We want a drive unit for toy cars and classroom robots: a gear motor with a rubber-tyred wheel on each side. We'd sell it as a component to kit makers and build about 500,000 a year on our own lines. It's a cheap product, so every extra piece and every second of handwork counts. Both wheels turn together; steering is the chassis's business.

At 6 V it should do 200 rpm unloaded and reach 0.078 N m at the axle before it stalls, with a nominal ratio of 48:1 and 65 mm wheels. It has to keep a 1 kg robot rolling through a lesson, and customers will also put 25 N on a single wheel. The host's driver supplies 3 to 6 V and at most 1 A, and the builder solders on the leads. Use is indoors, sometimes in damp rooms. Keep it under 110 g and 90 mm across the wheels, with nothing more than 60 mm behind the axle.

It must drop into existing chassis with the common TT pattern. The gearbox body is 18.8 mm thick and 22.5 mm wide, and its front is 11.2 mm ahead of the axle, with 8 mm free in front of that. Two M3 screws pass through it 20.6 mm behind the axle, 17.5 mm apart, and a 4 mm locating pip enters a hole on the centre line, 12 mm behind the axle. The chassis plates are 2 mm thick, end 26 mm behind the axle and are cut away for 8 mm around it. An M3 nut must fit between plate and wheel. Builders swap wheels by hand, so the shaft ends are fixed too: 5.4 mm round, 3.6 mm across flats 7.9 mm long, 37.6 mm tip to tip, with a 1.9 mm hole in each end.

---

**What the loads come to**

A 1 kg robot weighs 9.8 N. I allow 6% of that for rolling and slight slopes, or 0.6 N. At a 32.7 mm tyre radius that is 0.02 N m, about a quarter of the stall torque. On a straight torque line the speed is then 200 × (1 − 0.02/0.078) = 149 rpm.

The harder case is 25 N on one wheel. The fixed shaft end is only 3.6 mm thick and the wheel overhangs it, so this load governs the shaft.

**Getting a motor into an 18.8 mm body**

I choose a brushed 130-frame motor. Its can is 20 mm wide but only 15 mm across its flats, so it fits the body with 1.4 mm walls over them. It lies lengthwise, so the drive has to turn a corner.

| Layout | Result |
|---|---|
| Motor lengthwise, crown gear, then spur gears | Fits; four meshes at about 0.89 each pass 63% |
| Motor lengthwise, one worm stage | At about 40% efficiency, 2.8 mN m × 48 × 0.4 = 0.054 N m, short of 0.078 |
| Motor parallel to the axle, spur gears only | 36.3 mm over its shaft, but the rims are 28.8 mm apart; it would sit beyond the tyres, with idlers to reach it |
| Each gear stage on its own pin | A second pin, 24 mm from the axle, runs into the motor, and its gears into the mounting screws |

The crown mesh comes first, where the force is smallest: 2.8 mN m on a 2 mm pitch radius is 1.4 N.

**Four meshes on two axes**

The gears alternate between a steel pin and the output shaft, 12 mm apart. This puts the pin directly under the chassis pip, which closes the end of its seat.

The ratios are 26:8, 37:11, 27:21 and 37:11, together 47.3:1. At module 0.5 every spur pair has 48 teeth, so all share the 12 mm centres. The 37-tooth wheels have a tip radius of 9.6 mm; with 39 teeth it would be 10.1 mm, and the side wall starts at about 10 mm. The 11-tooth pinions are shifted by +0.3 to strengthen their roots, and their wheels by −0.3 to keep the centres.

Torque at the axle is 2.8 × 47.3 × 0.63 = 83 mN m with dry teeth, and about 110 mN m well greased. The greased figure loads the last mesh with 110/9.25 = 12 N. Over a 2.5 mm face at module 0.5, with a form factor of about 0.3, that is 32 MPa, half of acetal's yield of about 65 MPa. A hotter 7 mN m winding would bring it to about 80 MPa, so I specify 8 ohms. That also limits stall current to 6/8 = 0.75 A.

**Holding the crown mesh to depth**

The motor pinion dips 0.9 mm into the crown and clears its roots by 0.15 mm. The can has 0.2 mm of play in its cradle, so with nothing else to hold it, it could shift by 0.1 mm and leave only 0.05 mm there. Two small ribs in each housing half therefore press on the can's flats by 0.04 mm; can and mouldings may vary by more, so their grip has to be tested. The motor's nose sits in the bulkhead, and a strap over the cap pulls it home.

**The shaft and the 25 N wheel**

An M3 nut and a 2 mm plate take 4.4 mm. The mounting screws stand 22.4 mm from the axle, right beside the rim's barrel, so the rim needs 5 mm of clearance from the case. Without the 3.5 mm of hub that stands proud, only 1.5 mm would remain.

This puts the tyre's middle 16.75 mm outside the root of the flats. The moment there is 25 × 16.75 = 419 N mm. The flatted, bored section has a modulus of about 9.6 mm³, which gives 44 MPa. The flats run out in a 1.5 mm radius to soften the notch.

Shaft and gear moulded together would be cheaper, but I estimate that acetal would have a margin of only 1.2 for a lasting load, and a turning wheel, which reverses the bending every turn, would use it up. The shaft is therefore turned from stainless steel 303, which bears about 200 MPa of reversing bending, 4.5 times what it gets here. The acetal gear is moulded on a square beside the shaft's step, 5.8 mm across flats and 1.2 mm long. At a well-greased stall the flats press on it with about 20 MPa, a third of acetal's yield. This adds about 5 g and some cost; the shaft's wear in the ABS bearings and the gear's hold on it have to be tested.

The bearing beside the loaded wheel takes 25 × (27.65 + 9.4)/18.8 = 49 N. The shaft runs directly in the housing, over 8.1 mm on one side and 3.1 mm on the other, and its journals are turned to the 1° of the moulded bearings. The shorter boss reaches into a dished output gear; against a flat gear it would have only 1.9 mm. A step on the shaft and a collar on the output gear carry side thrust to the bosses without squeezing the other gears.

**Wheels light enough for the limit**

The tyre is hollow. Its cavity is a half ellipse with half-axes of 6.35 and 9.45 mm, at a mean radius of 26.6 mm, or about 16 cm³. Filling both tyres would add about 32 g and break the 110 g limit.

The bead is 2.5% smaller than its seat and lies between a lip and a low hump. The hub's flats drive the wheel, while four crush ribs hold it on the shaft.

**Materials and processes at half a million a year**

| Piece | Material | Process and what it asks |
|---|---|---|
| Gear housing, cover | ABS | Injection moulding; 1° draft, and windows under the strap hooks so that no slides are needed |
| Motor pinion | Acetal | Injection moulding; gate in the closed end |
| Crown, second and third gears | Acetal | Injection moulding; three gates each, in dimples clear of the thrust faces |
| Output gear and shaft | Acetal gear, stainless steel shaft | Machined shaft, with the gear injection-moulded on it |
| Motor strap | Soft PVC | Die-cut flat from 1 mm sheet |
| Wheel rim | ABS | Injection moulding; two slides form the tyre's bed |
| Tyre | TPE | Injection moulding; parts on the tread's centre line, with bevelled blocks |

Acetal takes up little water, so the gears keep their size and strength in damp rooms. The motor, two 1.7 × 16 mm tapping screws and a 2 × 18 mm dowel pin are bought. The nose also carries a small tab with a 2.8 mm hole.

**Wiring**

There are no cables or boards in the unit. Two pierced solder tags stand on one flat of the motor, and the host's H-bridge sets direction and speed.

**Assembly and service**

Nearly everything in the gearbox enters from one side:

1. Press the pin into the gear housing and add the crown gear.
2. Lay in the motor with its pinion already pressed on.
3. Add the second gear, the third gear and the output shaft with its gear, then grease.
4. Fit the cover on the gear housing's four pegs and drive two screws from the other side. Their heads sit below the face, clear of the chassis plate.
5. Hook on the strap, then push on the wheels with their tyres fitted.

To open it, pull off the wheels, take the unit off its chassis, unhook the strap and remove two screws.

**Check against the brief**

| Target | Verdict |
|---|---|
| 200 rpm at 6 V | Missed by what the gears' drag takes, if the fuse has its full 0.5 ohm: 9,600/47.3 = 203 rpm without it, before the gears' drag; at 0.15 A idle, the 0.5 ohm that the fuse may have takes 0.075 V of the 4.8 V back-EMF and leaves 203 × 4.725/4.8 = 200 rpm, with nothing to spare for the drag; the motor needs a faster winding with no less stall torque, for which the 1 A leaves room, then a test with the fuse fitted |
| 48:1 nominal | Met as a nominal ratio: 47.3 |
| 0.078 N m at stall | To be tested with the fuse fitted: 0.083 dry without it, which rests on the assumed mesh losses; the 0.5 ohm that the fuse may have leaves 0.083 × 8/8.5 = 0.078; if it falls short, the new winding must add torque too |
| 1 kg through a lesson | To be tested for motor heat: 0.02 N m at about 150 rpm |
| 25 N on one wheel, standing | To be tested: 44 MPa, less than a quarter of the 200 MPa or so at which the steel shaft yields; the hollow tyre's flattening and the ABS hub's creep aren't worked out yet |
| 25 N on one wheel, running | To be tested for wear in the ABS bearings; the shaft itself gets 44 MPa, reversing every turn, and bears about 200; if the bearings wear out, they need acetal bushes |
| At most 1 A | Met up to stall, 0.75 A; missed for a moment if the host reverses it at full speed, (6 + 4.8 V back-EMF)/8 ohm = 1.35 A, so it has to stop first; this stays open until kit makers say whether their drivers ensure it |
| Under 110 g | To be weighed: about 103 g as detailed, with the steel shaft |
| Under 90 mm wide | Met: 81.8 mm |
| Within 60 mm behind the axle | Met: 53.5 mm |
| 65 mm wheels | Met as a nominal size: 65.4 mm over the tread |
| Chassis and shaft interfaces | To be tested: the sizes are met, but M3 screws have almost no play in 3 mm holes through two mouldings, which must be widened if they bind; a screw may also stand only 0.6 mm proud of its nut, less what the wheel tilts under load; kit makers must be asked whether their wheels are held by tapping screws, which can't cut into the steel shaft's end holes |
| Wheels swapped by hand | To be tested: the force it takes, and the crush ribs' hold after several swaps |
| Damp rooms | To be tested for rust on pin, screws and motor |
| Cheap | Not costed: pieces, tools and handwork must be priced before release |

The rigid shaft makes the tyres scrub in curves. That drag isn't in the 0.02 N m, so the lesson's test must include curves.

A long stall also heats the motor, and with nothing to cut the current a child could burn a finger on the can. The motor is therefore bought with a self-resetting fuse (PTC) of at most 0.5 ohm in its cap, in series with one brush. Its trip point is still open: it has to be tested to trip before the can gets too hot to touch, even at 3 V, where a stall draws at most 0.375 A, but not while the robot drives through a lesson, and still to leave 0.078 N m at stall. The unit can't be released before that. The model that follows names the fuse in the motor's order, but doesn't draw it.

design.py (build123d, millimetres) builds the pieces and their assembly, and ends with product, the parts list, where each made piece names the folder of its shop programs. Its other words: bodies: what moves as one, the first standing still; joins: how the copies of a body hold; joints: a tree, each at 0 in the pose drawn; flexible: thin and springy; couples: gears, screws, belts and cables; rolls: how it runs on the floor; cables: drawn only; order: each copy with the way it comes from, and how far; show: about six seconds of the product at work; stands: false if it is held, hung or bolted down; along: threaded on before the wire is fixed; bends: pressed aside as the other moves; part_of: the larger machine; carries: the load of its use; yearly: how many are made in a year; spec: the ratings, loads, sizes and flows of such a product; drives: what moves each axis; tolerances: datums, sizes and fits that matter, by piece. Part 1 of 2:

FILE: design.py
"""Geared drive unit: a 130-size motor in a straight plastic gearbox (nominal 48:1), with a 65 mm wheel on each end of its shaft."""
import math

from build123d import *


# ---- Pose
LEAN = 12
SPOKE_ANGLE = 77  # first spoke of the right wheel, from the motor's axis
TREAD_ANGLES = (-2, 0)  # right and left tyre on their rims

# ---- Gear case: x from the axle to the motor, z along the axle, the halves part at z = 0
DRAFT, PIN_DRAFT = 1, 0.6  # walls and journals; holes and ribs
CASE_LENGTH, CASE_WIDTH, CASE_THICK = 36.8, 22.5, 18.8
NOSE, NOSE_RADIUS, CASE_EDGE = 11.2, 4.5, 0.5
CASE_END, CASE_FACE = CASE_LENGTH - NOSE, CASE_THICK / 2
SIDE_WALL, FACE_WALL = 1.2, 1.4
FLOOR = CASE_FACE - FACE_WALL
NECK_D, NECK_FLATS, NECK_LENGTH = 22.3, 18, 11.5
NECK_EDGE = 0.4
CRADLE_PLAY, NOSE_PLAY = 0.2, 0.04  # round the 130 frame's can, and its nose
CLAMP_RIB_D, CLAMP_RIB_PITCH, CLAMP_BITE = 1, 9, 0.04  # two ribs in each half press on the can's flats, which sets the depth of the first mesh
TAB_SIDE, TAB_THICK, TAB_HOLE, TAB_CORNER = 5, 2.4, 2.8, 1
MOUNT_X, MOUNT_PITCH, MOUNT_HOLE, MOUNT_BOSS = 20.6, 17.5, 3, 5.1  # TT gear motor pattern, for two M3 screws
SCREW_X, SCREW_PITCH, SCREW_BOSS = 23.1, 12, 4.1
SCREW_D, SCREW_LENGTH, SCREW_HEAD_D, SCREW_HEAD_H = 1.7, 16, 3.2, 1.4
SCREW_CLEAR, SCREW_PILOT, PILOT_DEPTH, HEAD_SEAT_D, HEAD_SEAT_DEPTH = 1.9, 1.25, 5.5, 3.4, 1.5
NOSE_PEG, REAR_PEG = (-8.6, 8.6), (23.7, 9.2)
PEG_D, PEG_HEIGHT, PEG_HOLE, PEG_BOSS = 1.7, 2.5, 1.8, 3.9
PIP_D, PIP_HEIGHT = 4, 1.8
HOOK_X, HOOK_WIDTH, HOOK_POST, HOOK_LIP, HOOK_GAP, HOOK_HEIGHT = 31.4, 5, 1.3, 0.8, 1.3, 2.3
HOOK_WINDOW = (1.8, 5.4)
LEAD_IN, SMALL_LEAD_IN, ROOT_RADIUS = 0.3, 0.2, 0.3
MOUNTS = [(MOUNT_X, side * MOUNT_PITCH / 2) for side in (1, -1)]
SCREWS = [(SCREW_X, side * SCREW_PITCH / 2) for side in (1, -1)]
NOSE_PEGS, REAR_PEGS = ([(x, y), (x, -y)] for x, y in (NOSE_PEG, REAR_PEG))

# ---- Gear train, 47.3:1
MODULE, PRESSURE_ANGLE, BACKLASH, SHIFT, MOTOR_SHIFT = 0.5, 20, 0.08, 0.3, 0.35
MOTOR_TEETH, CROWN_TEETH = 8, 26
PINION_TEETH, WHEEL_TEETH = 11, 37  # crown to second gear, and third gear to output
SECOND_PINION_TEETH, THIRD_TEETH = 21, 27
CENTRES = MODULE * (PINION_TEETH + WHEEL_TEETH) / 2
RUN_PLAY, PIN_PLAY = 0.1, 0.08  # on the diameter of shaft and pin; with all of it taken up, the spur meshes keep a contact ratio of 1.2
END_PLAY = 0.1  # at each thrust face
PIN_D, PIN_LENGTH, PIN_FOOT, PIN_FLOAT, PIN_HUB_D = 2, 18, -9.5, 0.2, 4
PIN_SEAT_D, PIN_GUIDE_D = 1.97, 2.02  # pressed into the gear housing, steadied by the cover
MOTOR_PINION_X, MOTOR_PINION_LENGTH, MOTOR_PINION_D, MOTOR_PINION_BORE, MOTOR_PINION_END = 16, 5, 5.2, 1.96, 1
MOTOR_PINION_FIT = [-0.03, 0.04]  # limits of the bore, which is never wider than the motor's shaft
CROWN_D, CROWN_BACK, CROWN_ROOT, CROWN_TIP, CROWN_PINION_TOP, CROWN_TOP = 15, -4.2, -2.75, -1.7, 1.4, 2.8
CROWN_TOOTH = ((12.6, 0.95, 0.4), (13.8, 1.4, 0.33), (14.9, 1.6, 0.25))  # diameter, and the face tooth's width there at root and tip
SECOND_FOOT, SECOND_FACE, SECOND_TOP, SECOND_HUB_D = -1, 2, 4.5, 8.2
THIRD_FOOT, THIRD_FACE, THIRD_TOP = CROWN_TOP + END_PLAY, 1.5, 7.2
OUTPUT_FOOT, OUTPUT_FACE, OUTPUT_WEB = SECOND_TOP + 2 * END_PLAY, 2.5, 1.2
DISH_D, DISH_DRAFT, COLLAR_D = 14, 10, 8  # the cover's bearing reaches into the dished output gear, down to its collar
COLLAR_TOP = OUTPUT_FOOT + OUTPUT_WEB + END_PLAY
JOURNAL_D = 5.5  # at the case's faces
SEAT_D = 6.9  # the second gear runs on this step of the shaft, whose end takes the wheels' side thrust past it to the housing
SQUARE, SQUARE_GRIP = 5.8, 0.02  # the output gear is moulded on this square beside the step, and shrinks on to it; the journal passes through its bore
SHAFT_D, SHAFT_FLATS, SHAFT_SPAN, FLAT_LENGTH, SHAFT_BORE = 5.4, 3.6, 37.6, 7.9, 1.9  # TT gear motor shaft
SHOULDER = SHAFT_SPAN / 2 - FLAT_LENGTH
RUN_OUT, TIP_LEAD, BORE_DEPTH = 1.5, 1.3, 10  # radius at the root of the flats; length of the lead-in at each tip; depth of the hole there
GATES, DIMPLE_D, DIMPLE_DEPTH, DIMPLE_DRAFT = 3, 2, 0.3, 30  # pin gates lie in dimples under each wheel, outside its thrust face
CROWN_GATE_R, SECOND_GATE_R, THIRD_GATE_R = 3.3, 5.4, 3.3

# ---- Motor, 130 frame: z from its front face to the cap, the tags on the flat at +x
MOTOR_X = 25.7
MOTOR_D, MOTOR_FLATS, CAN_LENGTH, CAN_WALL, CAN_EDGE = 20, 15, 20, 0.5, 1
MOTOR_NOSE_D, MOTOR_NOSE_LENGTH = 6, 1.6
MOTOR_LENGTH, CAP_EDGE, CAP_WALL, CAP_SPIGOT = 25, 1.8, 1.3, 2
CAP_BOSS_D, CAP_BOSS_FLAT, CAP_BOSS_HEIGHT, CAP_SLOT = 10, 3.5, 2.2, (0.9, 5.5)
GROOVE_WIDTH, GROOVE_DEPTH, CAN_TAB_WIDTH, CAN_TAB_DROP, CAN_TAB_LENGTH = 3.8, 2.6, 2.2, 1.2, 1.8
ROTOR_SHAFT_D, ROTOR_SHAFT_OUT, ROTOR_SHAFT_END, SHAFT_PASSAGE = 2, 8.5, 27.8, 2.4
KNURL_D, KNURL_LENGTH, KNURL_RIDGES = 2.06, 2.8, 12  # a fine knurl under the pinion
BUSH_D, BUSH_LENGTH, BUSH_BORE, REAR_BUSH_Z = 4, 1.6, 2.04, 24.6
MAGNET_BORE, MAGNET_WIDTH, MAGNET_Z, MAGNET_LENGTH, MAGNET_EDGE, CLIP_WIRE = 13.6, 14, 2.5, 13, 4, 0.5
STACK_D, STACK_Z, STACK_LENGTH, STACK_HUB_D, POLE_WIDTH, SHOE_THICK, SLOT_MOUTH = 13, 4.5, 9, 4.4, 2.2, 1, 1.6
COIL_FROM, COIL_TO, COIL_BUILD, LEAD_D, LEAD_AT = 2.3, 4.6, 1.6, 0.3, (2.6, 2.1)
COMMUTATOR_D, COMMUTATOR_Z, COMMUTATOR_TOP, SEGMENT_THICK, SEGMENT_GAP, RISER_D = 4, 16.5, 23.4, 0.3, 0.5, 7.4
TAG_Z, TAG_WIDTH, TAG_THICK, TAG_REACH, TAG_FOLD, TAG_FLARE, TAG_EYE, TAG_RIM = 21.7, 2, 0.2, 8, 5, 0.9, (1.5, 0.9), 0.5
PRELOAD = 0.1  # the brushes are bent so far into the commutator, the spring into the magnets
BRUSH_Y = COMMUTATOR_D / 2 - PRELOAD
POLES = 3

# ---- Strap
STRAP_THICK, STRAP_WIDTH, STRAP_RING_D = 1, 7.5, 15
STRAP_BEND, STRAP_BOW, STRAP_SPLAY = 3, 0.9, 2.5  # as it lies: radius over the cap's edge, room beside the cap, and the legs' angle
STRAP_HEAD_WIDTH, STRAP_END_X, STRAP_HEAD_X = 11, 28.8, 37.6
STRAP_WINDOW, WINDOW_CORNER, STRAP_CORNER, STRAP_PLAY = (5.6, 3.4), 0.5, 0.8, 0.3
STRAP_STRETCH = 0.6  # each leg is so much short of its hook, and pulls the motor on to the bulkhead

# ---- Wheel: z outward along the axle, from the middle of the tyre
WHEEL_WIDTH, HUB_PROUD = 26.5, 3.5  # 5 mm stay between case and rim, for a bracket of 2 mm and an M3 head or nut
WHEEL_FACE = WHEEL_WIDTH / 2
WHEEL_OFFSET = SHOULDER + HUB_PROUD + WHEEL_FACE  # each hub is pushed on until its socket's floor meets the shaft's tip
RIM_D, LIP_THICK, LIP_LAND, LIP_STEP, LIP_SLOPE = 51, 1.8, 1.2, 0.2, 0.5
BED_D, WELL_D, BARREL_BORE = 49, 48, 44.8  # the beads' seats and the well between them
BEAD_WIDTH, BEAD_PLAY, BEAD_LEAD_IN = 2, 0.3, 0.4
HUMP_HEIGHT, HUMP_LAND, HUMP_RAMP = 0.4, 0.5, 25  # a bead rides over these low ramps, and then stays at its lip
LEDGE_BORE, LEDGE_TOP = 40.8, 8.3
SPOKES, SPOKE_TIP_R, SPOKE_TIP_Z, SPOKE_TIP_WIDTH, SPOKE_TAPER, CROTCH_RADIUS = 5, 21.3, 11.6, 6, 7, 6
SPOKE_BACK, SPOKE_WALL, SPOKE_SKIN, SPOKE_EDGE = 7, 1.2, 1.7, 0.6
RIB_THICK, RIB_BACK = 1.2, (3.5, -3)  # level of the back edge at the cup and at the barrel
RECESS_D, RECESS_FLOOR, BOSS_D, BOSS_TOP = 17.6, 6.5, 9.8, 10.8
CUP_D, CUP_BACK, CUP_DRAFT = 16, 3.2, 18
STUD_CIRCLE, STUD_D, STUD_TOP = 13.6, 1.4, 9.8
HUB_D, HUB_END = 11.25, -WHEEL_FACE - HUB_PROUD
SOCKET_D, SOCKET_FLATS = SHAFT_D - 0.01, 3.66  # push fit on the TT gear motor shaft
SOCKET_DEPTH, CORE_D, CORE_FLATS = FLAT_LENGTH, 4.4, 3.5
GRIP_FLATS, GRIP_RIB_D, GRIP_PITCH, GRIP_RAMP = 3.52, 0.5, 2.4, 1  # four crush ribs bite on the shaft's flats
TYRE_D, TREAD_DEPTH, TYRE_WALL, TYRE_GRIP = 65.5, 0.7, 1.8, 0.6  # wall at the crown and stretch on the rim
BEAD_BORE = BED_D - 2 * TYRE_GRIP
LEVEL_BAND, CAMBER, SHOULDER_D, SHOULDER_RADIUS, SIDEWALL = 6, 2.5, 58.8, 1, 13.1
SEAM_WIDTH, SEAM_HEIGHT = 0.5, 0.3  # the seam round the middle, where the mould parts
TREAD_BLOCKS, BLOCK_LENGTH, BLOCK_SKEW, ROW_STAGGER = 24, 5.7, 3, 4  # the inner rows lead by the stagger, in degrees
BLOCK_BEVEL, BLOCK_CORNER = 30, 0.2  # the flanks slope, so that the blocks slip out of the mould along the axle
MIDDLE_ROW, SHOULDER_ROW, SHOULDER_LAG = (0.9, 5.6), (7.2, 12.4), 5  # levels of each row's tops; lag in degrees
AXLE_HEIGHT = TYRE_D / 2

ON_BASE = (Align.CENTER, Align.CENTER, Align.MIN)
FROM_LEFT, FROM_BELOW = (Align.MIN, Align.CENTER), (Align.CENTER, Align.MIN)


def tan(degrees):
    return math.tan(math.radians(degrees))


def polar(radius, angle):
    return radius * math.cos(angle), radius * math.sin(angle)


def flatted(diameter, flats):
    """A circle with two flats, which face along x."""
    with BuildSketch() as section:
        Circle(diameter / 2)
        Rectangle(flats, 2 * diameter, mode=Mode.INTERSECT)
    return section.sketch


def post(diameter, foot, top, draft=0):
    """A round on the z axis, with its diameter at foot, which narrows toward top."""
    with BuildPart() as round_post:
        with BuildSketch(Plane.XY.offset(foot)):
            Circle(diameter / 2)
        extrude(amount=top - foot, taper=draft)
    return round_post.part


def hub(diameter, root, end):
    """A drafted boss on the z axis with its diameter at end, which blends into the face at root."""
    way = math.copysign(1, end - root)
    root_r = diameter / 2 + (abs(end - root) - ROOT_RADIUS) * tan(DRAFT)
    with BuildPart() as boss:
        with BuildSketch(Plane.XZ):
            with BuildLine():
                blend = TangentArc((root_r + ROOT_RADIUS, root), (root_r, root + way * ROOT_RADIUS), tangent=(-1, 0))
                Polyline(blend @ 1, (diameter / 2, end), (0, end), (0, root), blend @ 0)
            make_face()
        revolve(axis=Axis.Z)
    return boss.part


def bore(diameter, foot, top, lead=LEAD_IN, draft=0):
    """The room of a hole on the z axis: it has its diameter at top, and widens toward a lead-in at foot."""
    r, step = diameter / 2, math.copysign(lead, top - foot)
    mouth = r + abs(top - foot - step) * tan(draft)
    with BuildPart() as room:
        with BuildSketch(Plane.XZ):
            with BuildLine():
                Polyline((0, foot), (mouth + lead, foot), (mouth, foot + step), (r, top), (0, top), close=True)
            make_face()
        revolve(axis=Axis.Z)
    return room.part


def axle_bearing(boss):
    """The room of the output shaft's bearing, from a boss's end out to the face; it follows the shaft's draft."""
    return bore(JOURNAL_D + RUN_PLAY, boss, CASE_FACE, SMALL_LEAD_IN, DRAFT)


# ================================================================ Housing

def case_outline(inset=0):
    with BuildSketch() as outline:
        with Locations((inset - NOSE, 0)):
            Rectangle(CASE_LENGTH - 2 * inset, CASE_WIDTH - 2 * inset, align=FROM_LEFT)
        fillet(outline.vertices().group_by(Axis.X)[0], NOSE_RADIUS - inset)
    return outline.sketch


def half_barrel(diameter, flats, start, end, draft):
    """Half of a flat-sided barrel along x, flat uppermost; its end faces lean by the draft."""
    with BuildPart() as barrel:
        with BuildSketch(Plane.YZ.offset(start - 1)):
            add(flatted(diameter, flats), rotation=90)
        extrude(amount=end - start + 2)
        with BuildSketch():
            with Locations((start, 0)):
                Rectangle(end - start, 2 * diameter, align=FROM_LEFT)
        extrude(amount=flats, taper=draft, mode=Mode.INTERSECT)
    return barrel.part


def gear_room():
    """The room for the gears in one half, round the corner bosses."""
    with BuildPart() as room:
        with BuildSketch() as plan:
            add(case_outline(SIDE_WALL))
            for places, diameter in ((MOUNTS, MOUNT_BOSS), (SCREWS, SCREW_BOSS), (NOSE_PEGS, PEG_BOSS)):
                with Locations(places):
                    Circle(diameter / 2, mode=Mode.SUBTRACT)
            add(plan.faces().sort_by(SortBy.AREA)[-1], mode=Mode.REPLACE)
            offset(amount=-2 * ROOT_RADIUS)  # in and out again rounds the corners
            offset(amount=2 * ROOT_RADIUS)
        extrude(amount=FLOOR, taper=DRAFT)
        fillet(room.faces().sort_by(Axis.Z)[-1].edges(), ROOT_RADIUS)
    return room.part


def housing_shell():
    """What both halves share: tray, bulkhead, motor cradle, mounting holes and strap hook."""
    neck_face, neck_end, bulkhead = NECK_FLATS / 2, CASE_END + NECK_LENGTH, MOTOR_X - (MOTOR_FLATS / 2 - CAN_EDGE) * tan(DRAFT)
    with BuildPart() as shell:
        extrude(case_outline(), amount=CASE_FACE, taper=DRAFT)
        rear_corners = [e for e in shell.edges() if e.center().X > CASE_END - 1 and 1 < e.center().Z < CASE_FACE - 1]
        fillet(rear_corners, CASE_EDGE + 0.1)
        fillet(shell.faces().sort_by(Axis.Z)[-1].edges(), CASE_EDGE)
        add(half_barrel(NECK_D, NECK_FLATS, CASE_END - SIDE_WALL, neck_end, DRAFT))
        fillet([e for e in shell.faces().sort_by(Axis.X)[-1].edges() if e.center().Z > 1], NECK_EDGE)
        add(gear_room(), mode=Mode.SUBTRACT)
        add(half_barrel(MOTOR_D + CRADLE_PLAY, MOTOR_FLATS + CRADLE_PLAY, bulkhead, CASE_END + 2 * NECK_LENGTH, DRAFT), mode=Mode.SUBTRACT)
        with BuildSketch(Plane.YZ.offset(CASE_END + 1)):  # seat of the motor's nose
            Circle((MOTOR_NOSE_D + NOSE_PLAY) / 2)
        extrude(amount=-SIDE_WALL - 1.5, mode=Mode.SUBTRACT)
        with BuildSketch(Plane.YZ.offset(MOTOR_X + CAN_EDGE)):  # the ribs that clamp the can
            with Locations((0, (MOTOR_FLATS + CLAMP_RIB_D) / 2 - CLAMP_BITE)):
                with GridLocations(CLAMP_RIB_PITCH, 0, 2, 1):
                    Circle(CLAMP_RIB_D / 2)
        extrude(amount=neck_end - MOTOR_X - 2 * CAN_EDGE)
        with Locations(MOUNTS):
            add(post(MOUNT_HOLE, CASE_FACE, 0, -PIN_DRAFT), mode=Mode.SUBTRACT)
        # The hook's lip points to the nose; a window under it lets the core form it.
        lip_x, back_x, top = HOOK_X - HOOK_LIP, HOOK_X + HOOK_POST, neck_face + HOOK_HEIGHT
        with BuildSketch(Plane.XZ) as hook:
            with BuildLine():
                Polyline((HOOK_X, neck_face), (back_x, neck_face), (back_x, top), (lip_x, top), (lip_x, neck_face + HOOK_GAP), (HOOK_X, neck_face + HOOK_GAP), close=True)
            make_face()
            fillet(hook.vertices().group_by(Axis.Y)[-1], CASE_EDGE)
        extrude(amount=HOOK_WIDTH / 2, both=True)
        with Locations((HOOK_X - HOOK_WINDOW[0] / 2, 0, 0)):
            Box(*HOOK_WINDOW, neck_face, align=ON_BASE, mode=Mode.SUBTRACT)
    return shell.part


def make_gear_housing():
    """The half that takes the gear train. It lies open side down here, so its levels are those of the train, negated."""
    pin_boss, shaft_boss = END_PLAY / 2 - CROWN_BACK, END_PLAY - SECOND_FOOT
    with BuildPart() as housing:
        add(housing_shell())
        with BuildSketch() as tab:
            with Locations((-NOSE - TAB_SIDE, 0)):
                Rectangle(TAB_SIDE + SIDE_WALL / 2, TAB_SIDE, align=FROM_LEFT)
            fillet(tab.vertices().group_by(Axis.X)[0], TAB_CORNER)
            with Locations((-NOSE - TAB_SIDE / 2, 0)):
                Circle(TAB_HOLE / 2, mode=Mode.SUBTRACT)
        extrude(amount=TAB_THICK)
        add(hub(SECOND_HUB_D, FLOOR, shaft_boss))
        add(axle_bearing(shaft_boss), mode=Mode.SUBTRACT)
        with BuildPart() as pip:  # locates the gearbox in its chassis
            with Locations((CENTRES, 0)):
                add(post(PIP_D, CASE_FACE, CASE_FACE + PIP_HEIGHT, DRAFT))
            fillet(pip.edges().sort_by(Axis.Z)[-1], CASE_EDGE)
        with Locations((CENTRES, 0)):
            add(hub(PIN_HUB_D, FLOOR, pin_boss))
            add(bore(PIN_SEAT_D, pin_boss, -PIN_FOOT), mode=Mode.SUBTRACT)
        with Locations(SCREWS):
            add(post(SCREW_CLEAR, CASE_FACE - HEAD_SEAT_DEPTH, 0, -PIN_DRAFT), mode=Mode.SUBTRACT)
            add(post(HEAD_SEAT_D, CASE_FACE - HEAD_SEAT_DEPTH, CASE_FACE), mode=Mode.SUBTRACT)
        with Locations(NOSE_PEGS + REAR_PEGS):
            add(post(PEG_D, 0, -PEG_HEIGHT))
        chamfer(housing.edges().group_by(Axis.Z)[0], LEAD_IN)
    return housing.part


def make_housing_cover():
    """The half on the tags' side: it goes on the pegs, and the screws cut their threads in it."""
    pin_boss, shaft_boss = THIRD_TOP + END_PLAY, COLLAR_TOP + END_PLAY
    with BuildPart() as cover:
        add(housing_shell())
        add(hub(SECOND_HUB_D, FLOOR, shaft_boss))
        add(axle_bearing(shaft_boss), mode=Mode.SUBTRACT)
        with Locations((CENTRES, 0)):
            add(hub(PIN_HUB_D, FLOOR, pin_boss))
            add(bore(PIN_GUIDE_D, pin_boss, PIN_FOOT + PIN_LENGTH + PIN_FLOAT, SMALL_LEAD_IN), mode=Mode.SUBTRACT)
        with Locations(SCREWS):
            add(bore(SCREW_PILOT, 0, PILOT_DEPTH, draft=PIN_DRAFT), mode=Mode.SUBTRACT)
            add(post(SCREW_CLEAR, PILOT_DEPTH, CASE_FACE, -PIN_DRAFT), mode=Mode.SUBTRACT)
        with Locations(NOSE_PEGS):
            add(bore(PEG_HOLE, 0, 2 * PEG_HEIGHT, SMALL_LEAD_IN, PIN_DRAFT), mode=Mode.SUBTRACT)
        with Locations(REAR_PEGS):
            add(bore(PEG_HOLE, 0, 2 * PEG_HEIGHT, SMALL_LEAD_IN, PIN_DRAFT), mode=Mode.SUBTRACT)
            add(post(PEG_HOLE, 2 * PEG_HEIGHT, CASE_FACE, -PIN_DRAFT), mode=Mode.SUBTRACT)
    return cover.part


def make_housing_screw():
    """Pan-head screw for plastics, with a cross recess."""
    r = SCREW_D / 2
    with BuildPart() as screw:
        Cylinder(SCREW_HEAD_D / 2, SCREW_HEAD_H, align=ON_BASE)
        fillet(screw.edges().sort_by(Axis.Z)[-1], 0.6)
        add(post(SCREW_D, 0, 1.6 * r - SCREW_LENGTH))
        with Locations((0, 0, -SCREW_LENGTH)):
            Cone(0.2 * r, r, 1.6 * r, align=ON_BASE)
        with BuildSketch(Plane.XY.offset(SCREW_HEAD_H)):
            Rectangle(SCREW_D, 0.4)
            Rectangle(0.4, SCREW_D)
        extrude(amount=-0.9, mode=Mode.SUBTRACT)
    return screw.part


def make_gear_pin():
    with BuildPart() as pin:
        Cylinder(PIN_D / 2, PIN_LENGTH, align=ON_BASE)
        chamfer(pin.edges().filter_by(GeomType.CIRCLE), SMALL_LEAD_IN)
    return pin.part


# ================================================================ Gears

def spur_outline(teeth, shift=0, tip_d=None):
    """Involute teeth with round roots, the first one on +x."""
    alpha, pitch_r = math.radians(PRESSURE_ANGLE), MODULE * teeth / 2
    base_r, root_r = pitch_r * math.cos(alpha), pitch_r - MODULE * (1.25 - shift)
    tip_r = tip_d / 2 if tip_d else pitch_r + MODULE * (1 + shift)
    start_r = max(base_r, root_r + 0.3 * MODULE)
    thickness = MODULE * (math.pi / 2 + 2 * shift * math.tan(alpha)) - BACKLASH / 2

    def half_angle(r):
        roll = math.acos(min(base_r / r, 1))
        return thickness / (2 * pitch_r) + math.tan(alpha) - alpha - math.tan(roll) + roll

    radii, pitch = [start_r + (tip_r - start_r) * f for f in (0, 0.45, 1)], 2 * math.pi / teeth
    with BuildSketch() as outline:
        with BuildLine():
            for middle in (k * pitch for k in range(teeth)):
                rising = [polar(r, middle - half_angle(r)) for r in radii]
                falling = [polar(r, middle + half_angle(r)) for r in reversed(radii)]
                ThreePointArc(rising)
                ThreePointArc(rising[-1], polar(tip_r, middle), falling[0])
                ThreePointArc(falling)
                ThreePointArc(falling[-1], polar(root_r, middle + pitch / 2), polar(start_r, middle + pitch - half_angle(start_r)))
        make_face()
    return outline.sketch


def spur(teeth, foot, top, shift=0, tip_d=None):
    with BuildPart() as wheel:
        with BuildSketch(Plane.XY.offset(foot)):
            add(spur_outline(teeth, shift, tip_d))
        extrude(amount=top - foot)
    return wheel.part


def gate_dimples(radius, face):
    """The room of a ring of dimples in a wheel's underside, which take the scars of its gates."""
    with BuildPart() as dimples:
        with PolarLocations(radius, GATES):
            add(post(DIMPLE_D, face, face + DIMPLE_DEPTH, DIMPLE_DRAFT))
    return dimples.part


def make_motor_pinion():
    """Pressed on the motor's shaft; its free end is closed, and takes the gate."""
    with BuildPart() as pinion:
        add(spur(MOTOR_TEETH, 0, MOTOR_PINION_LENGTH, MOTOR_SHIFT, MOTOR_PINION_D))
        add(bore(MOTOR_PINION_BORE, MOTOR_PINION_LENGTH, MOTOR_PINION_END, SMALL_LEAD_IN), mode=Mode.SUBTRACT)
    return pinion.part


def crown_tooth():
    """A face tooth on +x: its flanks lie flatter toward the outside, as the pinion asks."""
    with BuildPart() as tooth:
        for diameter, root, tip in CROWN_TOOTH:
            with BuildSketch(Plane.YZ.offset(diameter / 2)):
                with BuildLine():
                    Polyline((-root / 2, CROWN_ROOT), (root / 2, CROWN_ROOT), (tip / 2, CROWN_TIP), (-tip / 2, CROWN_TIP), close=True)
                make_face()
        loft(ruled=True)
    return tooth.part


def make_crown_gear():
    """Face teeth for the motor pinion, round a pinion of its own; loose on the pin."""
    with BuildPart() as gear:
        add(post(CROWN_D, CROWN_BACK, CROWN_ROOT))
        with PolarLocations(0, CROWN_TEETH):
            add(crown_tooth())
        add(spur(PINION_TEETH, CROWN_ROOT, CROWN_PINION_TOP, SHIFT))
        add(post(PIN_HUB_D, CROWN_PINION_TOP, CROWN_TOP))
        add(bore(PIN_D + PIN_PLAY, CROWN_BACK, CROWN_TOP, SMALL_LEAD_IN), mode=Mode.SUBTRACT)
        add(gate_dimples(CROWN_GATE_R, CROWN_BACK), mode=Mode.SUBTRACT)
    return gear.part


def make_second_gear():
    """Reaches over the crown's teeth to its pinion; loose on the output shaft."""
    with BuildPart() as gear:
        add(spur(WHEEL_TEETH, SECOND_FOOT, SECOND_FOOT + SECOND_FACE, -SHIFT))
        add(spur(SECOND_PINION_TEETH, SECOND_FOOT + SECOND_FACE, SECOND_TOP - END_PLAY))
        add(post(SECOND_HUB_D, SECOND_TOP - END_PLAY, SECOND_TOP))
        add(bore(SEAT_D + RUN_PLAY, SECOND_TOP, SECOND_FOOT, SMALL_LEAD_IN, PIN_DRAFT), mode=Mode.SUBTRACT)
        add(gate_dimples(SECOND_GATE_R, SECOND_FOOT), mode=Mode.SUBTRACT)
    return gear.part


def make_third_gear():
    """Lies above the motor pinion and drives the output gear; loose on the pin."""
    with BuildPart() as gear:
        add(spur(THIRD_TEETH, THIRD_FOOT, THIRD_FOOT + THIRD_FACE))
        add(spur(PINION_TEETH, THIRD_FOOT + THIRD_FACE, THIRD_TOP, SHIFT))
        add(bore(PIN_D + PIN_PLAY, THIRD_FOOT, THIRD_TOP, SMALL_LEAD_IN), mode=Mode.SUBTRACT)
        add(gate_dimples(THIRD_GATE_R, THIRD_FOOT), mode=Mode.SUBTRACT)
    return gear.part


def make_output_gear():
    """The wheel moulded on the shaft's square, dished toward the cover."""
    web_top = OUTPUT_FOOT + OUTPUT_WEB
    with BuildPart() as wheel:
        add(spur(WHEEL_TEETH, OUTPUT_FOOT, OUTPUT_FOOT + OUTPUT_FACE, -SHIFT))
        with BuildPart(mode=Mode.SUBTRACT) as hollow:
            add(post(DISH_D, OUTPUT_FOOT + OUTPUT_FACE, web_top, DISH_DRAFT))
            fillet(hollow.edges().sort_by(Axis.Z)[0], 2 * ROOT_RADIUS)
        add(post(COLLAR_D, web_top, COLLAR_TOP))
        with BuildSketch(Plane.XY.offset(OUTPUT_FOOT)):
            Circle((SEAT_D - SQUARE_GRIP) / 2)
            Rectangle(SQUARE - SQUARE_GRIP, SQUARE - SQUARE_GRIP, mode=Mode.INTERSECT)
        extrude(amount=COLLAR_TOP - OUTPUT_FOOT, mode=Mode.SUBTRACT)
    return wheel.part


def make_output_shaft():
    """Turned double-ended shaft, with a step, a square for its gear and journals that taper like their bearings; the flats face along y."""
    stub = [(0, SHAFT_SPAN / 2), (SHAFT_D / 2, SHAFT_SPAN / 2), (SHAFT_D / 2, SHOULDER), (JOURNAL_D / 2, CASE_FACE)]
    journals = [(JOURNAL_D / 2 + (CASE_FACE - abs(z)) * tan(DRAFT), z) for z in (COLLAR_TOP, SECOND_FOOT)]
    with BuildPart() as shaft:
        with BuildSketch(Plane.XZ):
            with BuildLine():
                Polyline(*stub, *journals, *[(r, -z) for r, z in reversed(stub)], close=True)
            make_face()
        revolve(axis=Axis.Z)
        with BuildSketch(Plane.YZ):  # the flats run out in a wide radius, where the wheel's load bends the shaft most
            with GridLocations(SHAFT_FLATS + SHAFT_D, SHAFT_SPAN, 2, 2):
                RectangleRounded(SHAFT_D, 2 * (FLAT_LENGTH + RUN_OUT), RUN_OUT)
        extrude(amount=SHAFT_D, both=True, mode=Mode.SUBTRACT)
        for end in (0, -1):
            tip = shaft.faces().sort_by(Axis.Z)[end]
            chamfer(tip.edges(), LEAD_IN, TIP_LEAD, reference=tip)
        add(post(SEAT_D, SECOND_FOOT, OUTPUT_FOOT, -PIN_DRAFT))
        with BuildSketch(Plane.XY.offset(OUTPUT_FOOT)):  # the square ends below the gear's collar, which rubs on the cover's boss
            Circle(SEAT_D / 2)
            Rectangle(SQUARE, SQUARE, mode=Mode.INTERSECT)
        extrude(amount=OUTPUT_WEB)
        for side in (1, -1):
            add(post(SHAFT_BORE, side * SHAFT_SPAN / 2, side * (SHAFT_SPAN / 2 - BORE_DEPTH)), mode=Mode.SUBTRACT)
    return shaft.part


# ================================================================ Motor, bought as a unit

def make_motor_can():
    tab_z = CAN_LENGTH - CAN_TAB_DROP
    with BuildPart() as can:
        extrude(flatted(MOTOR_D, MOTOR_FLATS), amount=CAN_LENGTH)
        fillet(can.faces().sort_by(Axis.Z)[0].edges(), CAN_EDGE)
        add(post(MOTOR_NOSE_D, 0, -MOTOR_NOSE_LENGTH))
        fillet(can.faces().sort_by(Axis.Z)[0].edges(), 0.4)
        with BuildPart(mode=Mode.SUBTRACT) as room:
            with BuildSketch(Plane.XY.offset(CAN_WALL)):
                add(flatted(MOTOR_D - 2 * CAN_WALL, MOTOR_FLATS - 2 * CAN_WALL))
            extrude(amount=CAN_LENGTH)
            fillet(room.faces().sort_by(Axis.Z)[0].edges(), CAN_EDGE - CAN_WALL)
        add(post(BUSH_D, CAN_WALL, CAN_WALL - BUSH_LENGTH), mode=Mode.SUBTRACT)
        add(post(SHAFT_PASSAGE, 0, -MOTOR_NOSE_LENGTH), mode=Mode.SUBTRACT)
        # Two tabs, slit free on both sides, are bent into the cap's grooves.
        slit = (GROOVE_WIDTH - CAN_TAB_WIDTH) / 2
        with BuildSketch(Plane.XZ):
            with Locations((0, tab_z + CAN_TAB_DROP)):
                Rectangle(GROOVE_WIDTH, 2 * CAN_TAB_DROP)
                with GridLocations(GROOVE_WIDTH - slit, 0, 2, 1):
                    SlotOverall(4 * CAN_TAB_DROP, slit, rotation=90)
        extrude(amount=MOTOR_D, both=True, mode=Mode.SUBTRACT)
        with Locations((0, 0, tab_z - CAN_WALL / 2)):
            with GridLocations(0, MOTOR_D - CAN_TAB_LENGTH - CAN_WALL, 1, 2):
                Box(CAN_TAB_WIDTH, CAN_TAB_LENGTH, CAN_WALL)
    return can.part


def cap_boss_outline(play=0):
    with BuildSketch() as outline:
        Circle((CAP_BOSS_D + play) / 2)
        with Locations((-CAP_BOSS_FLAT - play / 2, 0)):
            Rectangle(2 * CAP_BOSS_D, 2 * CAP_BOSS_D, align=FROM_LEFT, mode=Mode.INTERSECT)
    return outline.sketch


def make_motor_cap():
    boss_top, spigot_end = MOTOR_LENGTH + CAP_BOSS_HEIGHT, CAN_LENGTH - CAP_SPIGOT
    with BuildPart() as cap:
        with BuildSketch(Plane.XY.offset(CAN_LENGTH)):
            add(flatted(MOTOR_D, MOTOR_FLATS))
        extrude(amount=MOTOR_LENGTH - CAN_LENGTH)
        fillet(cap.faces().sort_by(Axis.Z)[-1].edges(), CAP_EDGE)
        with BuildSketch(Plane.XY.offset(MOTOR_LENGTH)):
            add(cap_boss_outline())
        extrude(amount=CAP_BOSS_HEIGHT)
        fillet(cap.faces().sort_by(Axis.Z)[-1].edges(), 0.3)
        with BuildSketch(Plane.XY.offset(spigot_end)):
            add(flatted(MOTOR_D - 2 * CAN_WALL, MOTOR_FLATS - 2 * CAN_WALL))
        extrude(amount=CAP_SPIGOT)
        with BuildSketch(Plane.XY.offset(spigot_end)):  # brush chamber
            add(flatted(MOTOR_D - 2 * GROOVE_DEPTH - 2, MOTOR_FLATS - 2 * CAP_WALL))
        extrude(amount=MOTOR_LENGTH - CAP_WALL - spigot_end, mode=Mode.SUBTRACT)
        with BuildSketch(Plane.XY.offset(CAN_LENGTH - CAN_TAB_DROP - CAN_WALL)):
            with GridLocations(0, MOTOR_D, 1, 2):
                SlotOverall(2 * GROOVE_DEPTH, GROOVE_WIDTH, rotation=90)
        extrude(amount=MOTOR_LENGTH, mode=Mode.SUBTRACT)
        add(post(BUSH_D, spigot_end, REAR_BUSH_Z + BUSH_LENGTH), mode=Mode.SUBTRACT)
        add(bore(SHAFT_PASSAGE, boss_top, spigot_end), mode=Mode.SUBTRACT)
        with Locations((CAP_BOSS_FLAT - CAP_SLOT[0] / 2, 0, MOTOR_LENGTH)):
            Box(*CAP_SLOT, CAP_BOSS_HEIGHT, align=ON_BASE, mode=Mode.SUBTRACT)
        with Locations((MOTOR_FLATS / 2, 0, TAG_Z)):  # slots that hold the brushes
            with GridLocations(0, 2 * BRUSH_Y + TAG_THICK, 1, 2):
                Box(4 * CAP_WALL, TAG_THICK, TAG_WIDTH, mode=Mode.SUBTRACT)
    return cap.part


def make_motor_brush():
    """A leaf that bears on the commutator, passes the cap's wall and is folded outward as a pierced solder tag."""
    leaf_y, flat = BRUSH_Y, MOTOR_FLATS / 2
    inner = [(-leaf_y, leaf_y + TAG_THICK), (flat, leaf_y + TAG_THICK), (flat, TAG_FOLD), (flat + TAG_FLARE, TAG_REACH)]
    outer = [(flat + TAG_FLARE + TAG_THICK, TAG_REACH), (flat + TAG_THICK, TAG_FOLD), (flat + TAG_THICK, leaf_y), (-leaf_y, leaf_y)]
    with BuildPart() as brush:
        with BuildSketch():
            with BuildLine():
                Polyline(*inner, *outer, close=True)
            make_face()
        extrude(amount=TAG_WIDTH / 2, both=True)
        with BuildSketch(Plane.YZ):
            RectangleRounded(2 * TAG_REACH, TAG_WIDTH, TAG_RIM)
            with Locations((TAG_REACH - TAG_RIM - TAG_EYE[0] / 2, 0)):
                RectangleRounded(*TAG_EYE, 0.3, mode=Mode.SUBTRACT)
        extrude(amount=MOTOR_D, both=True, mode=Mode.INTERSECT)
    return brush.part


def make_motor_bush():
    with BuildPart() as bush:
        Cylinder(BUSH_D / 2, BUSH_LENGTH, align=ON_BASE)
        add(post(BUSH_BORE, 0, BUSH_LENGTH), mode=Mode.SUBTRACT)
    return bush.part


def make_motor_magnet():
    with BuildPart() as magnet:
        with BuildSketch(Plane.XY.offset(MAGNET_Z)):
            Circle(MOTOR_D / 2 - CAN_WALL)
            Circle(MAGNET_BORE / 2, mode=Mode.SUBTRACT)
            with Locations((0, MAGNET_EDGE)):
                Rectangle(MAGNET_WIDTH, MOTOR_D, align=FROM_BELOW, mode=Mode.INTERSECT)
        extrude(amount=MAGNET_LENGTH)
    return magnet.part


def make_magnet_spring():
    """A wire hairpin along one flat of the can, which wedges the magnets apart."""
    x, y, top = MAGNET_WIDTH / 2 - CLIP_WIRE / 2, MAGNET_EDGE + PRELOAD - CLIP_WIRE / 2, MAGNET_Z + MAGNET_LENGTH + 1
    with BuildPart() as spring:
        with BuildLine():
            FilletPolyline((x, y, MAGNET_Z), (x, y, top), (x, -y, top), (x, -y, MAGNET_Z), radius=2)
        with BuildSketch(Plane(origin=(x, y, MAGNET_Z))):
            Circle(CLIP_WIRE / 2)
        sweep()
    return spring.part


def make_rotor_shaft():
    with BuildPart() as shaft:
        add(post(ROTOR_SHAFT_D, -ROTOR_SHAFT_OUT, ROTOR_SHAFT_END))
        chamfer(shaft.edges().filter_by(GeomType.CIRCLE), SMALL_LEAD_IN)
        with BuildSketch(Plane.XY.offset(3 * SMALL_LEAD_IN - ROTOR_SHAFT_OUT)):
            with PolarLocations(KNURL_D / 2 - SMALL_LEAD_IN, KNURL_RIDGES):
                RegularPolygon(SMALL_LEAD_IN, 4)
        extrude(amount=KNURL_LENGTH)
    return shaft.part


def make_rotor_stack():
    with BuildPart() as stack:
        with BuildSketch(Plane.XY.offset(STACK_Z)):
            Circle(STACK_D / 2)
            Circle(STACK_D / 2 - SHOE_THICK, mode=Mode.SUBTRACT)
            with PolarLocations(0, POLES, 180 / POLES):
                Rectangle(STACK_D, SLOT_MOUTH, align=FROM_LEFT, mode=Mode.SUBTRACT)
            with PolarLocations(0, POLES):
                Rectangle((STACK_D - SHOE_THICK) / 2, POLE_WIDTH, align=FROM_LEFT)
            Circle(STACK_HUB_D / 2)
            Circle(ROTOR_SHAFT_D / 2, mode=Mode.SUBTRACT)
        extrude(amount=STACK_LENGTH)
    return stack.part


def make_rotor_coil():
    """The winding of one pole; its two leads rise to the risers of the neighbouring segments (delta)."""
    with BuildPart() as coil:
        with BuildSketch(Plane.YZ.offset(COIL_FROM)):
            with Locations((0, STACK_Z + STACK_LENGTH / 2)):
                RectangleRounded(POLE_WIDTH + 2 * COIL_BUILD, STACK_LENGTH + 2 * COIL_BUILD, COIL_BUILD)
                Rectangle(POLE_WIDTH, STACK_LENGTH, mode=Mode.SUBTRACT)
        extrude(amount=COIL_TO - COIL_FROM)
        with Locations([(LEAD_AT[0], side * LEAD_AT[1]) for side in (1, -1)]):
            add(post(LEAD_D, STACK_Z + STACK_LENGTH, COMMUTATOR_Z))
    return coil.part


def make_commutator_core():
    """The moulded sleeve under the segments; its end is the rotor's rear thrust face."""
    with BuildPart() as core:
        add(post(COMMUTATOR_D - 2 * SEGMENT_THICK, STACK_Z + STACK_LENGTH, REAR_BUSH_Z - END_PLAY))
        add(post(ROTOR_SHAFT_D, 0, ROTOR_SHAFT_END), mode=Mode.SUBTRACT)
    return core.part


def make_commutator_segment():
    """A third of the commutator, with the riser that two coils are soldered to."""
    span = 360 / POLES - math.degrees(2 * SEGMENT_GAP / COMMUTATOR_D)
    inner = COMMUTATOR_D / 2 - SEGMENT_THICK
    with BuildPart() as segment:
        for outer, height, arc in ((COMMUTATOR_D / 2, COMMUTATOR_TOP - COMMUTATOR_Z, span), (RISER_D / 2, SEGMENT_THICK, span / 2)):
            with BuildSketch(Plane.XZ.rotated((0, 0, -arc / 2))):
                with Locations((inner, COMMUTATOR_Z)):
                    Rectangle(outer - inner, height, align=(Align.MIN, Align.MIN))
            revolve(axis=Axis.Z, revolution_arc=arc)
    return segment.part


def make_rotor_spacer():
    with BuildPart() as spacer:
        add(post(COMMUTATOR_D - 2 * SEGMENT_THICK, CAN_WALL + END_PLAY, STACK_Z))
        add(post(ROTOR_SHAFT_D, 0, STACK_Z), mode=Mode.SUBTRACT)
    return spacer.part


# ================================================================ Strap

def strap_side_view(thick):
    """The room inside the strap, grown by thick: over the cap, down past the tags and on to the neck's flats."""
    end = STRAP_END_X - MOTOR_X
    at_end = MOTOR_FLATS / 2 + STRAP_BOW + (MOTOR_LENGTH - end) * tan(STRAP_SPLAY) + thick
    with BuildSketch() as view:
        with Locations((0, end)):
            Trapezoid(2 * at_end, MOTOR_LENGTH + thick - end, 90 - STRAP_SPLAY, align=FROM_BELOW)
        fillet(view.vertices().group_by(Axis.Y)[-1], STRAP_BEND + thick)
    return view.sketch


def make_motor_strap():
    """A ring round the cap's boss, two legs, and a window at each end for the hooks; drawn in the motor's frame."""
    end, head = STRAP_END_X - MOTOR_X, STRAP_HEAD_X - MOTOR_X
    with BuildPart() as strap:
        with BuildSketch(Plane.YZ) as face:
            with Locations((0, end)):
                Rectangle(STRAP_HEAD_WIDTH, head - end, align=FROM_BELOW)
                fillet(face.vertices(), STRAP_CORNER)
                Rectangle(STRAP_WIDTH, 2 * MOTOR_LENGTH, align=FROM_BELOW)
            with Locations((0, HOOK_X - MOTOR_X + STRAP_STRETCH)):
                RectangleRounded(*STRAP_WINDOW, WINDOW_CORNER, align=FROM_BELOW, mode=Mode.SUBTRACT)
        extrude(amount=MOTOR_D, both=True)
        add(post(STRAP_RING_D, head, 2 * MOTOR_LENGTH))
        with BuildSketch(Plane.XZ):  # cut flat from sheet; it takes this bow when it is hooked on
            add(strap_side_view(STRAP_THICK))
            add(strap_side_view(0), mode=Mode.SUBTRACT)
        extrude(amount=STRAP_RING_D, both=True, mode=Mode.INTERSECT)
        with BuildSketch(Plane.XY.offset(MOTOR_LENGTH)):
            add(cap_boss_outline(STRAP_PLAY))
        extrude(amount=STRAP_THICK, both=True, mode=Mode.SUBTRACT)
    return strap.part


# ================================================================ Wheel

def star(inset=0):
    """Five tapered spokes, the first on +x, with round crotches."""
    reach, half_pitch = BED_D / 2, math.pi / SPOKES
    half_width = lambda r: SPOKE_TIP_WIDTH / 2 - inset + (SPOKE_TIP_R - r) * tan(SPOKE_TAPER)
    crotch_r = half_width(0) / (math.sin(half_pitch) + math.cos(half_pitch) * tan(SPOKE_TAPER))
    spoke = [Vector(reach, -half_width(reach)), Vector(reach, half_width(reach)), Vector(polar(crotch_r, half_pitch))]
    with BuildSketch() as outline:
        Polygon(*[corner.rotate(Axis.Z, k * 360 / SPOKES) for k in range(SPOKES) for corner in spoke], align=None)
        fillet(outline.vertices().sort_by_distance((0, 0, 0))[:SPOKES], CROTCH_RADIUS + inset)
    return outline.sketch


def dish(drop=0):
    """The body of revolution that bounds the spokes: level round the centre, falling to the tips."""
    wall_r = (BED_D + BARREL_BORE) / 4
    with BuildPart() as body:
        with BuildSketch(Plane.XZ):
            with BuildLine():
                crown = TangentArc((BOSS_D / 2, WHEEL_FACE - drop), (SPOKE_TIP_R, SPOKE_TIP_Z - drop), tangent=(1, 0))
                Polyline(crown @ 1, (wall_r, SPOKE_TIP_Z - drop - 1.5 * (wall_r - SPOKE_TIP_R)), (wall_r, 0), (0, 0), (0, WHEEL_FACE - drop), crown @ 0)
            make_face()
        revolve(axis=Axis.Z)
    return body.part


def spoke_star():
    with BuildPart() as spokes:
        with BuildSketch(Plane.XY.offset(SPOKE_BACK)):
            add(star())
        extrude(amount=WHEEL_FACE, taper=DRAFT)
        add(dish(), mode=Mode.INTERSECT)
        flanks = [e for e in spokes.edges() if e.bounding_box().min.Z > LEDGE_TOP and e.geom_type != GeomType.CIRCLE]
        fillet(flanks, SPOKE_EDGE)
        with BuildPart(mode=Mode.SUBTRACT):  # hollow behind
            with BuildSketch(Plane.XY.offset(SPOKE_BACK)):
                add(star(SPOKE_WALL))
            extrude(amount=WHEEL_FACE - SPOKE_BACK, taper=DRAFT)
            add(dish(SPOKE_SKIN), mode=Mode.INTERSECT)
            add(post(LEDGE_BORE, SPOKE_BACK, WHEEL_FACE, DRAFT), mode=Mode.INTERSECT)
            add(post(RECESS_D + 2.4 * SPOKE_WALL, SPOKE_BACK, WHEEL_FACE, -DRAFT), mode=Mode.SUBTRACT)
    return spokes.part


def spoke_rib():
    """The rib behind the spoke on +x, which deepens toward the barrel."""
    start, end = RECESS_D / 2 - SPOKE_WALL, (WELL_D + BARREL_BORE) / 4
    with BuildPart() as rib:
        with BuildSketch(Plane.YZ):
            with Locations((0, RIB_BACK[1])):
                Trapezoid(RIB_THICK, WHEEL_FACE - RIB_BACK[1], 90 + PIN_DRAFT, align=FROM_BELOW)
        extrude(amount=end)
        with BuildSketch(Plane.XZ):
            with BuildLine():
                back = TangentArc((start, RIB_BACK[0]), (end, RIB_BACK[1]), tangent=(1, -0.15))
                Polyline(back @ 1, (end, WHEEL_FACE), (start, WHEEL_FACE), back @ 0)
            make_face()
        extrude(amount=RIB_THICK, both=True, mode=Mode.INTERSECT)
        add(dish(SPOKE_SKIN / 2), mode=Mode.INTERSECT)
    return rib.part


def rim_barrel():
    """Each of the tyre's beads lies between a lip and a low hump; a ledge inside carries the spoke tips."""
    lip_r, bed_r, bore_r = RIM_D / 2, BED_D / 2, BARREL_BORE / 2
    lip_z = WHEEL_FACE - LIP_THICK
    seat_z = lip_z - BEAD_WIDTH - BEAD_PLAY
    hump_r, hump_z = bed_r + HUMP_HEIGHT, seat_z - HUMP_HEIGHT / tan(HUMP_RAMP)
    bed = [(lip_r, WHEEL_FACE), (lip_r, lip_z), (bed_r, lip_z), (bed_r, seat_z), (hump_r, hump_z), (hump_r, hump_z - HUMP_LAND),
           (WELL_D / 2, hump_z - HUMP_LAND - (hump_r - WELL_D / 2) / tan(HUMP_RAMP))]
    inside = [(bore_r + (WHEEL_FACE + SPOKE_BACK) * tan(PIN_DRAFT), -WHEEL_FACE), (bore_r, SPOKE_BACK), (LEDGE_BORE / 2, SPOKE_BACK), (LEDGE_BORE / 2, LEDGE_TOP),
              (bore_r - 0.3, LEDGE_TOP), (bore_r - 0.1, WHEEL_FACE - LIP_SLOPE), (lip_r - LIP_LAND, WHEEL_FACE - LIP_STEP), (lip_r - LIP_LAND + LIP_STEP, WHEEL_FACE)]
    with BuildPart() as barrel:
        with BuildSketch(Plane.XZ) as section:
            with BuildLine():
                Polyline(*bed, *[(r, -z) for r, z in reversed(bed)], *inside, close=True)
            make_face()
            fillet([v for v in section.vertices() if abs(v.Y) > lip_z + 0.05 and not bore_r + 1 < v.X < lip_r - 0.1], SPOKE_EDGE)
        revolve(axis=Axis.Z)
    return barrel.part

def grip_rib():
    """A crush rib on the z axis, along the socket: it rises by a ramp behind the lead-in."""
    foot = HUB_END + LEAD_IN
    with BuildPart() as rib:
        with Locations((0, 0, foot)):
            Cone(GRIP_RIB_D / 5, GRIP_RIB_D / 2, GRIP_RAMP, align=ON_BASE)
        add(post(GRIP_RIB_D, foot + GRIP_RAMP, HUB_END + SOCKET_DEPTH))
    return rib.part


def make_wheel_rim():
    """Barrel, five hollow ribbed spokes, a bowl with its boss and studs, and the long hub with the socket."""
    with BuildPart() as rim:
        add(rim_barrel())
        add(spoke_star())
        with PolarLocations(0, SPOKES):
            add(spoke_rib())
        with BuildPart() as cup:
            add(post(CUP_D, CUP_BACK, SPOKE_BACK, -CUP_DRAFT))
            fillet(cup.edges().sort_by(Axis.Z)[0], SPOKE_SKIN)
        add(post(HUB_D, HUB_END, CUP_BACK, -PIN_DRAFT))
        chamfer(rim.faces().sort_by(Axis.Z)[0].edges(), LEAD_IN)
        with BuildSketch(Plane.XZ):  # the bowl round the centre boss
            with BuildLine():
                bowl = TangentArc((RECESS_D / 2, WHEEL_FACE), (BOSS_D / 2 + 1, RECESS_FLOOR), tangent=(-tan(DRAFT), -1))
                Polyline(bowl @ 1, (0, RECESS_FLOOR), (0, WHEEL_FACE), bowl @ 0)
            make_face()
        revolve(axis=Axis.Z, mode=Mode.SUBTRACT)
        with BuildPart() as boss:
            add(post(BOSS_D, RECESS_FLOOR, BOSS_TOP, 2 * DRAFT))
            fillet(boss.edges().sort_by(Axis.Z)[-1], SPOKE_EDGE)
        with BuildPart() as studs:
            with PolarLocations(STUD_CIRCLE / 2, SPOKES, 180 / SPOKES):
                add(post(STUD_D, RECESS_FLOOR, STUD_TOP, 2 * DRAFT))
            fillet(studs.edges().group_by(Axis.Z)[-1], STUD_D / 3)
        # The socket's flats carry the torque and its floor stops the shaft; a narrower core runs on to under the boss.
        with BuildSketch(Plane.XY.offset(HUB_END)):
            add(flatted(SOCKET_D, SOCKET_FLATS), rotation=90)
        extrude(amount=SOCKET_DEPTH, mode=Mode.SUBTRACT)
        with BuildSketch(Plane.XY.offset(HUB_END + SOCKET_DEPTH)):
            add(flatted(CORE_D, CORE_FLATS), rotation=90)
        extrude(amount=BOSS_TOP - SPOKE_SKIN - HUB_END - SOCKET_DEPTH, taper=PIN_DRAFT, mode=Mode.SUBTRACT)
        chamfer(rim.faces().sort_by(Axis.Z)[0].inner_wires()[0].edges(), LEAD_IN)
        with GridLocations(GRIP_PITCH, GRIP_FLATS + GRIP_RIB_D, 2, 2):
            add(grip_rib())
    return rim.part


def crowned(crown_r, edge_r, half_width, bore_r):
    """Section of a ring, as (radius, z): nearly level in the middle, rounding off to the shoulders."""
    with BuildSketch() as section:
        with BuildLine():
            middle = Line((crown_r, 0), (crown_r - LEVEL_BAND * tan(CAMBER), LEVEL_BAND))
            shoulder = TangentArc(middle @ 1, (edge_r, half_width), tangent=middle % 1)
            Polyline(shoulder @ 1, (bore_r, half_width), (bore_r, 0))
            mirror(about=Plane.XZ)
        make_face()
    return section.sketch


def tread_block(row, skew):
    """A bevelled block on +x between two levels above the seam; its outer end lags by skew."""
    tread = crowned(TYRE_D / 2, SHOULDER_D / 2 + TREAD_DEPTH, SIDEWALL, RIM_D / 2)
    inner, outer = (Vector((tread & Edge.make_line((0, z), (TYRE_D, z))).bounding_box().max.X, 0, z) for z in row)
    across, lift = outer - inner, TREAD_DEPTH / 2
    with BuildPart() as block:
        with BuildSketch(Plane(inner, x_dir=across, z_dir=(across.Z, 0, -across.X)).offset(lift)) as top:
            ahead, behind = (BLOCK_LENGTH + skew) / 2, (BLOCK_LENGTH - skew) / 2
            Polygon((0, -behind), (across.length, -ahead), (across.length, behind), (0, ahead), align=None)
            offset(amount=-lift * tan(BLOCK_BEVEL))
            fillet(top.vertices(), BLOCK_CORNER)
        extrude(amount=-lift - 2 * TREAD_DEPTH, taper=-BLOCK_BEVEL)
        revolve(Plane.XZ * tread, Axis.Z, mode=Mode.INTERSECT)
    return block.part


def tyre_hollow():
    """Section of the room inside the tyre: an arch from bead to bead, over which the tyre slides off its core."""
    with BuildSketch() as hollow:
        with Locations((BEAD_BORE / 2, 0)):
            Ellipse(TYRE_D / 2 - TREAD_DEPTH - TYRE_WALL - BEAD_BORE / 2, WHEEL_FACE - LIP_THICK - BEAD_WIDTH)
    return hollow.sketch


def make_tyre():
    """A hollow carcass with four rows of blocks, the middle two set as chevrons."""
    crown_r, bead_r = TYRE_D / 2 - TREAD_DEPTH, BEAD_BORE / 2
    with BuildPart() as tyre:
        with BuildSketch(Plane.XZ) as section:
            add(crowned(crown_r, SHOULDER_D / 2, SIDEWALL, RIM_D / 2))
            fillet([v for v in section.vertices() if abs(v.X - SHOULDER_D / 2) < 0.01], SHOULDER_RADIUS)
            with Locations((bead_r, 0)):  # the beads lie behind the rim's lips
                Rectangle(RIM_D / 2 - bead_r, 2 * (WHEEL_FACE - LIP_THICK), align=FROM_LEFT)
            with Locations((crown_r, 0)):
                Rectangle(2 * SEAM_HEIGHT, SEAM_WIDTH)
            add(tyre_hollow(), mode=Mode.SUBTRACT)
            bore_corners = section.vertices().group_by(Axis.X)[0].sort_by(Axis.Y)
            chamfer([bore_corners[0], bore_corners[-1]], BEAD_LEAD_IN)
        revolve(axis=Axis.Z)
        blocks = []
        for row, skew, lag in ((MIDDLE_ROW, BLOCK_SKEW, 0), (SHOULDER_ROW, 0, SHOULDER_LAG)):
            outer = tread_block(row, skew)
            for block, stagger in ((outer, 0), (outer.mirror(Plane.XY), -ROW_STAGGER)):
                blocks += [block.rotate(Axis.Z, stagger + lag + k * 360 / TREAD_BLOCKS) for k in range(TREAD_BLOCKS)]
        add(blocks)
    return tyre.part


# ================================================================ Assembly

def meshed(angle, teeth, other_teeth, toward):
    """The angle at which a gear meshes with one that stands at angle and sees it in the direction toward."""
    return toward + 180 - 180 / other_teeth - (angle - toward) * teeth / other_teeth


THIRD_ANGLE = meshed(SPOKE_ANGLE, WHEEL_TEETH, PINION_TEETH, 0)
SECOND_ANGLE = meshed(THIRD_ANGLE, THIRD_TEETH, SECOND_PINION_TEETH, 180)
CROWN_ANGLE = meshed(SECOND_ANGLE, WHEEL_TEETH, PINION_TEETH, 0)
PINION_ANGLE = 180 + 180 / MOTOR_TEETH + CROWN_ANGLE * CROWN_TEETH / MOTOR_TEETH

RIGHT, LEFT = (1, 0, 0), (-1, 0, 0)
UP_THE_CASE = (0, -math.sin(math.radians(LEAN)), math.cos(math.radians(LEAN)))
CASE = Plane(origin=(0, 0, AXLE_HEIGHT), x_dir=UP_THE_CASE, z_dir=RIGHT).location
TURNED_OVER = Rot(180, 0, 0)
PIN = CASE * Pos(CENTRES, 0, 0)
MOTOR = CASE * Plane(origin=(MOTOR_X, 0, 0), x_dir=(0, 0, 1), z_dir=(1, 0, 0)).location
OUTPUT = CASE * Rot(0, 0, SPOKE_ANGLE)
WHEELS = [OUTPUT * Pos(0, 0, WHEEL_OFFSET), OUTPUT * Rot(0, 180, 0) * Pos(0, 0, WHEEL_OFFSET)]

if __name__ == "__main__":
    screw, brush, bush, magnet = make_housing_screw(), make_motor_brush(), make_motor_bush(), make_motor_magnet()
    coil, segment, rim, tyre = make_rotor_coil(), make_commutator_segment(), make_wheel_rim(), make_tyre()
    poles = [MOTOR * Rot(0, 0, k * 360 / POLES) for k in range(POLES)]
    assembly = Compound(children=[
        CASE * TURNED_OVER * make_gear_housing(),  # Gear housing-1
        CASE * make_housing_cover(),  # Housing cover-1
        *[CASE * TURNED_OVER * Pos(x, y, CASE_FACE - HEAD_SEAT_DEPTH) * screw for x, y in SCREWS],  # Housing screw
        PIN * Pos(0, 0, PIN_FOOT) * make_gear_pin(),  # Gear pin-1
        PIN * Rot(0, 0, CROWN_ANGLE) * make_crown_gear(),  # Crown gear-1
        CASE * Rot(0, 0, SECOND_ANGLE) * make_second_gear(),  # Second gear-1
        PIN * Rot(0, 0, THIRD_ANGLE) * make_third_gear(),  # Third gear-1
        OUTPUT * make_output_shaft(),  # Output shaft-1
        OUTPUT * make_output_gear(),  # Output gear-1
        MOTOR * Pos(0, 0, MOTOR_PINION_X - MOTOR_X) * Rot(0, 0, PINION_ANGLE) * make_motor_pinion(),  # Motor pinion-1
        MOTOR * make_motor_can(),  # Motor can-1
        MOTOR * make_motor_cap(),  # Motor cap-1
        *[MOTOR * Pos(0, 0, TAG_Z) * Rot(turn, 0, 0) * brush for turn in (0, 180)],  # Motor brush
        *[MOTOR * Pos(0, 0, z) * bush for z in (CAN_WALL - BUSH_LENGTH, REAR_BUSH_Z)],  # Motor bush
        *[MOTOR * Rot(0, 0, turn) * magnet for turn in (0, 180)],  # Motor magnet
        MOTOR * make_magnet_spring(),  # Magnet spring-1
        MOTOR * make_rotor_shaft(),  # Rotor shaft-1
        MOTOR * make_rotor_stack(),  # Rotor stack-1
        MOTOR * make_rotor_spacer(),  # Rotor spacer-1
        MOTOR * make_commutator_core(),  # Commutator core-1
        *[pole * coil for pole in poles],  # Rotor coil
        *[pole * Rot(0, 0, 180 / POLES) * segment for pole in poles],  # Commutator segment
        MOTOR * make_motor_strap(),  # Motor strap-1
        *[wheel * rim for wheel in WHEELS],  # Wheel rim
        *[wheel * Rot(0, 0, angle) * tyre for wheel, angle in zip(WHEELS, TREAD_ANGLES)],  # Tyre
    ])

STALL_TORQUE = 0.078  # N m at the axle, on 6 V
MOTOR_TORQUE = 2.8  # mN m at stall on 6 V, before the fuse takes up to 6%: 0.083 N m at the axle with dry teeth (63%), 0.11 well greased, about half of what the last mesh bears
WHEEL_LOAD = 25
MOTOR_UNIT = f"brushed DC motor, 130 frame, knurled shaft, 3 to 6 V, 8 ohm winding, in series with a self-resetting fuse (PTC) of at most 0.5 ohm in the cap; without the fuse, on 6 V 9600 rpm and 0.15 A idle, {MOTOR_TORQUE} mN m and 0.75 A at stall"
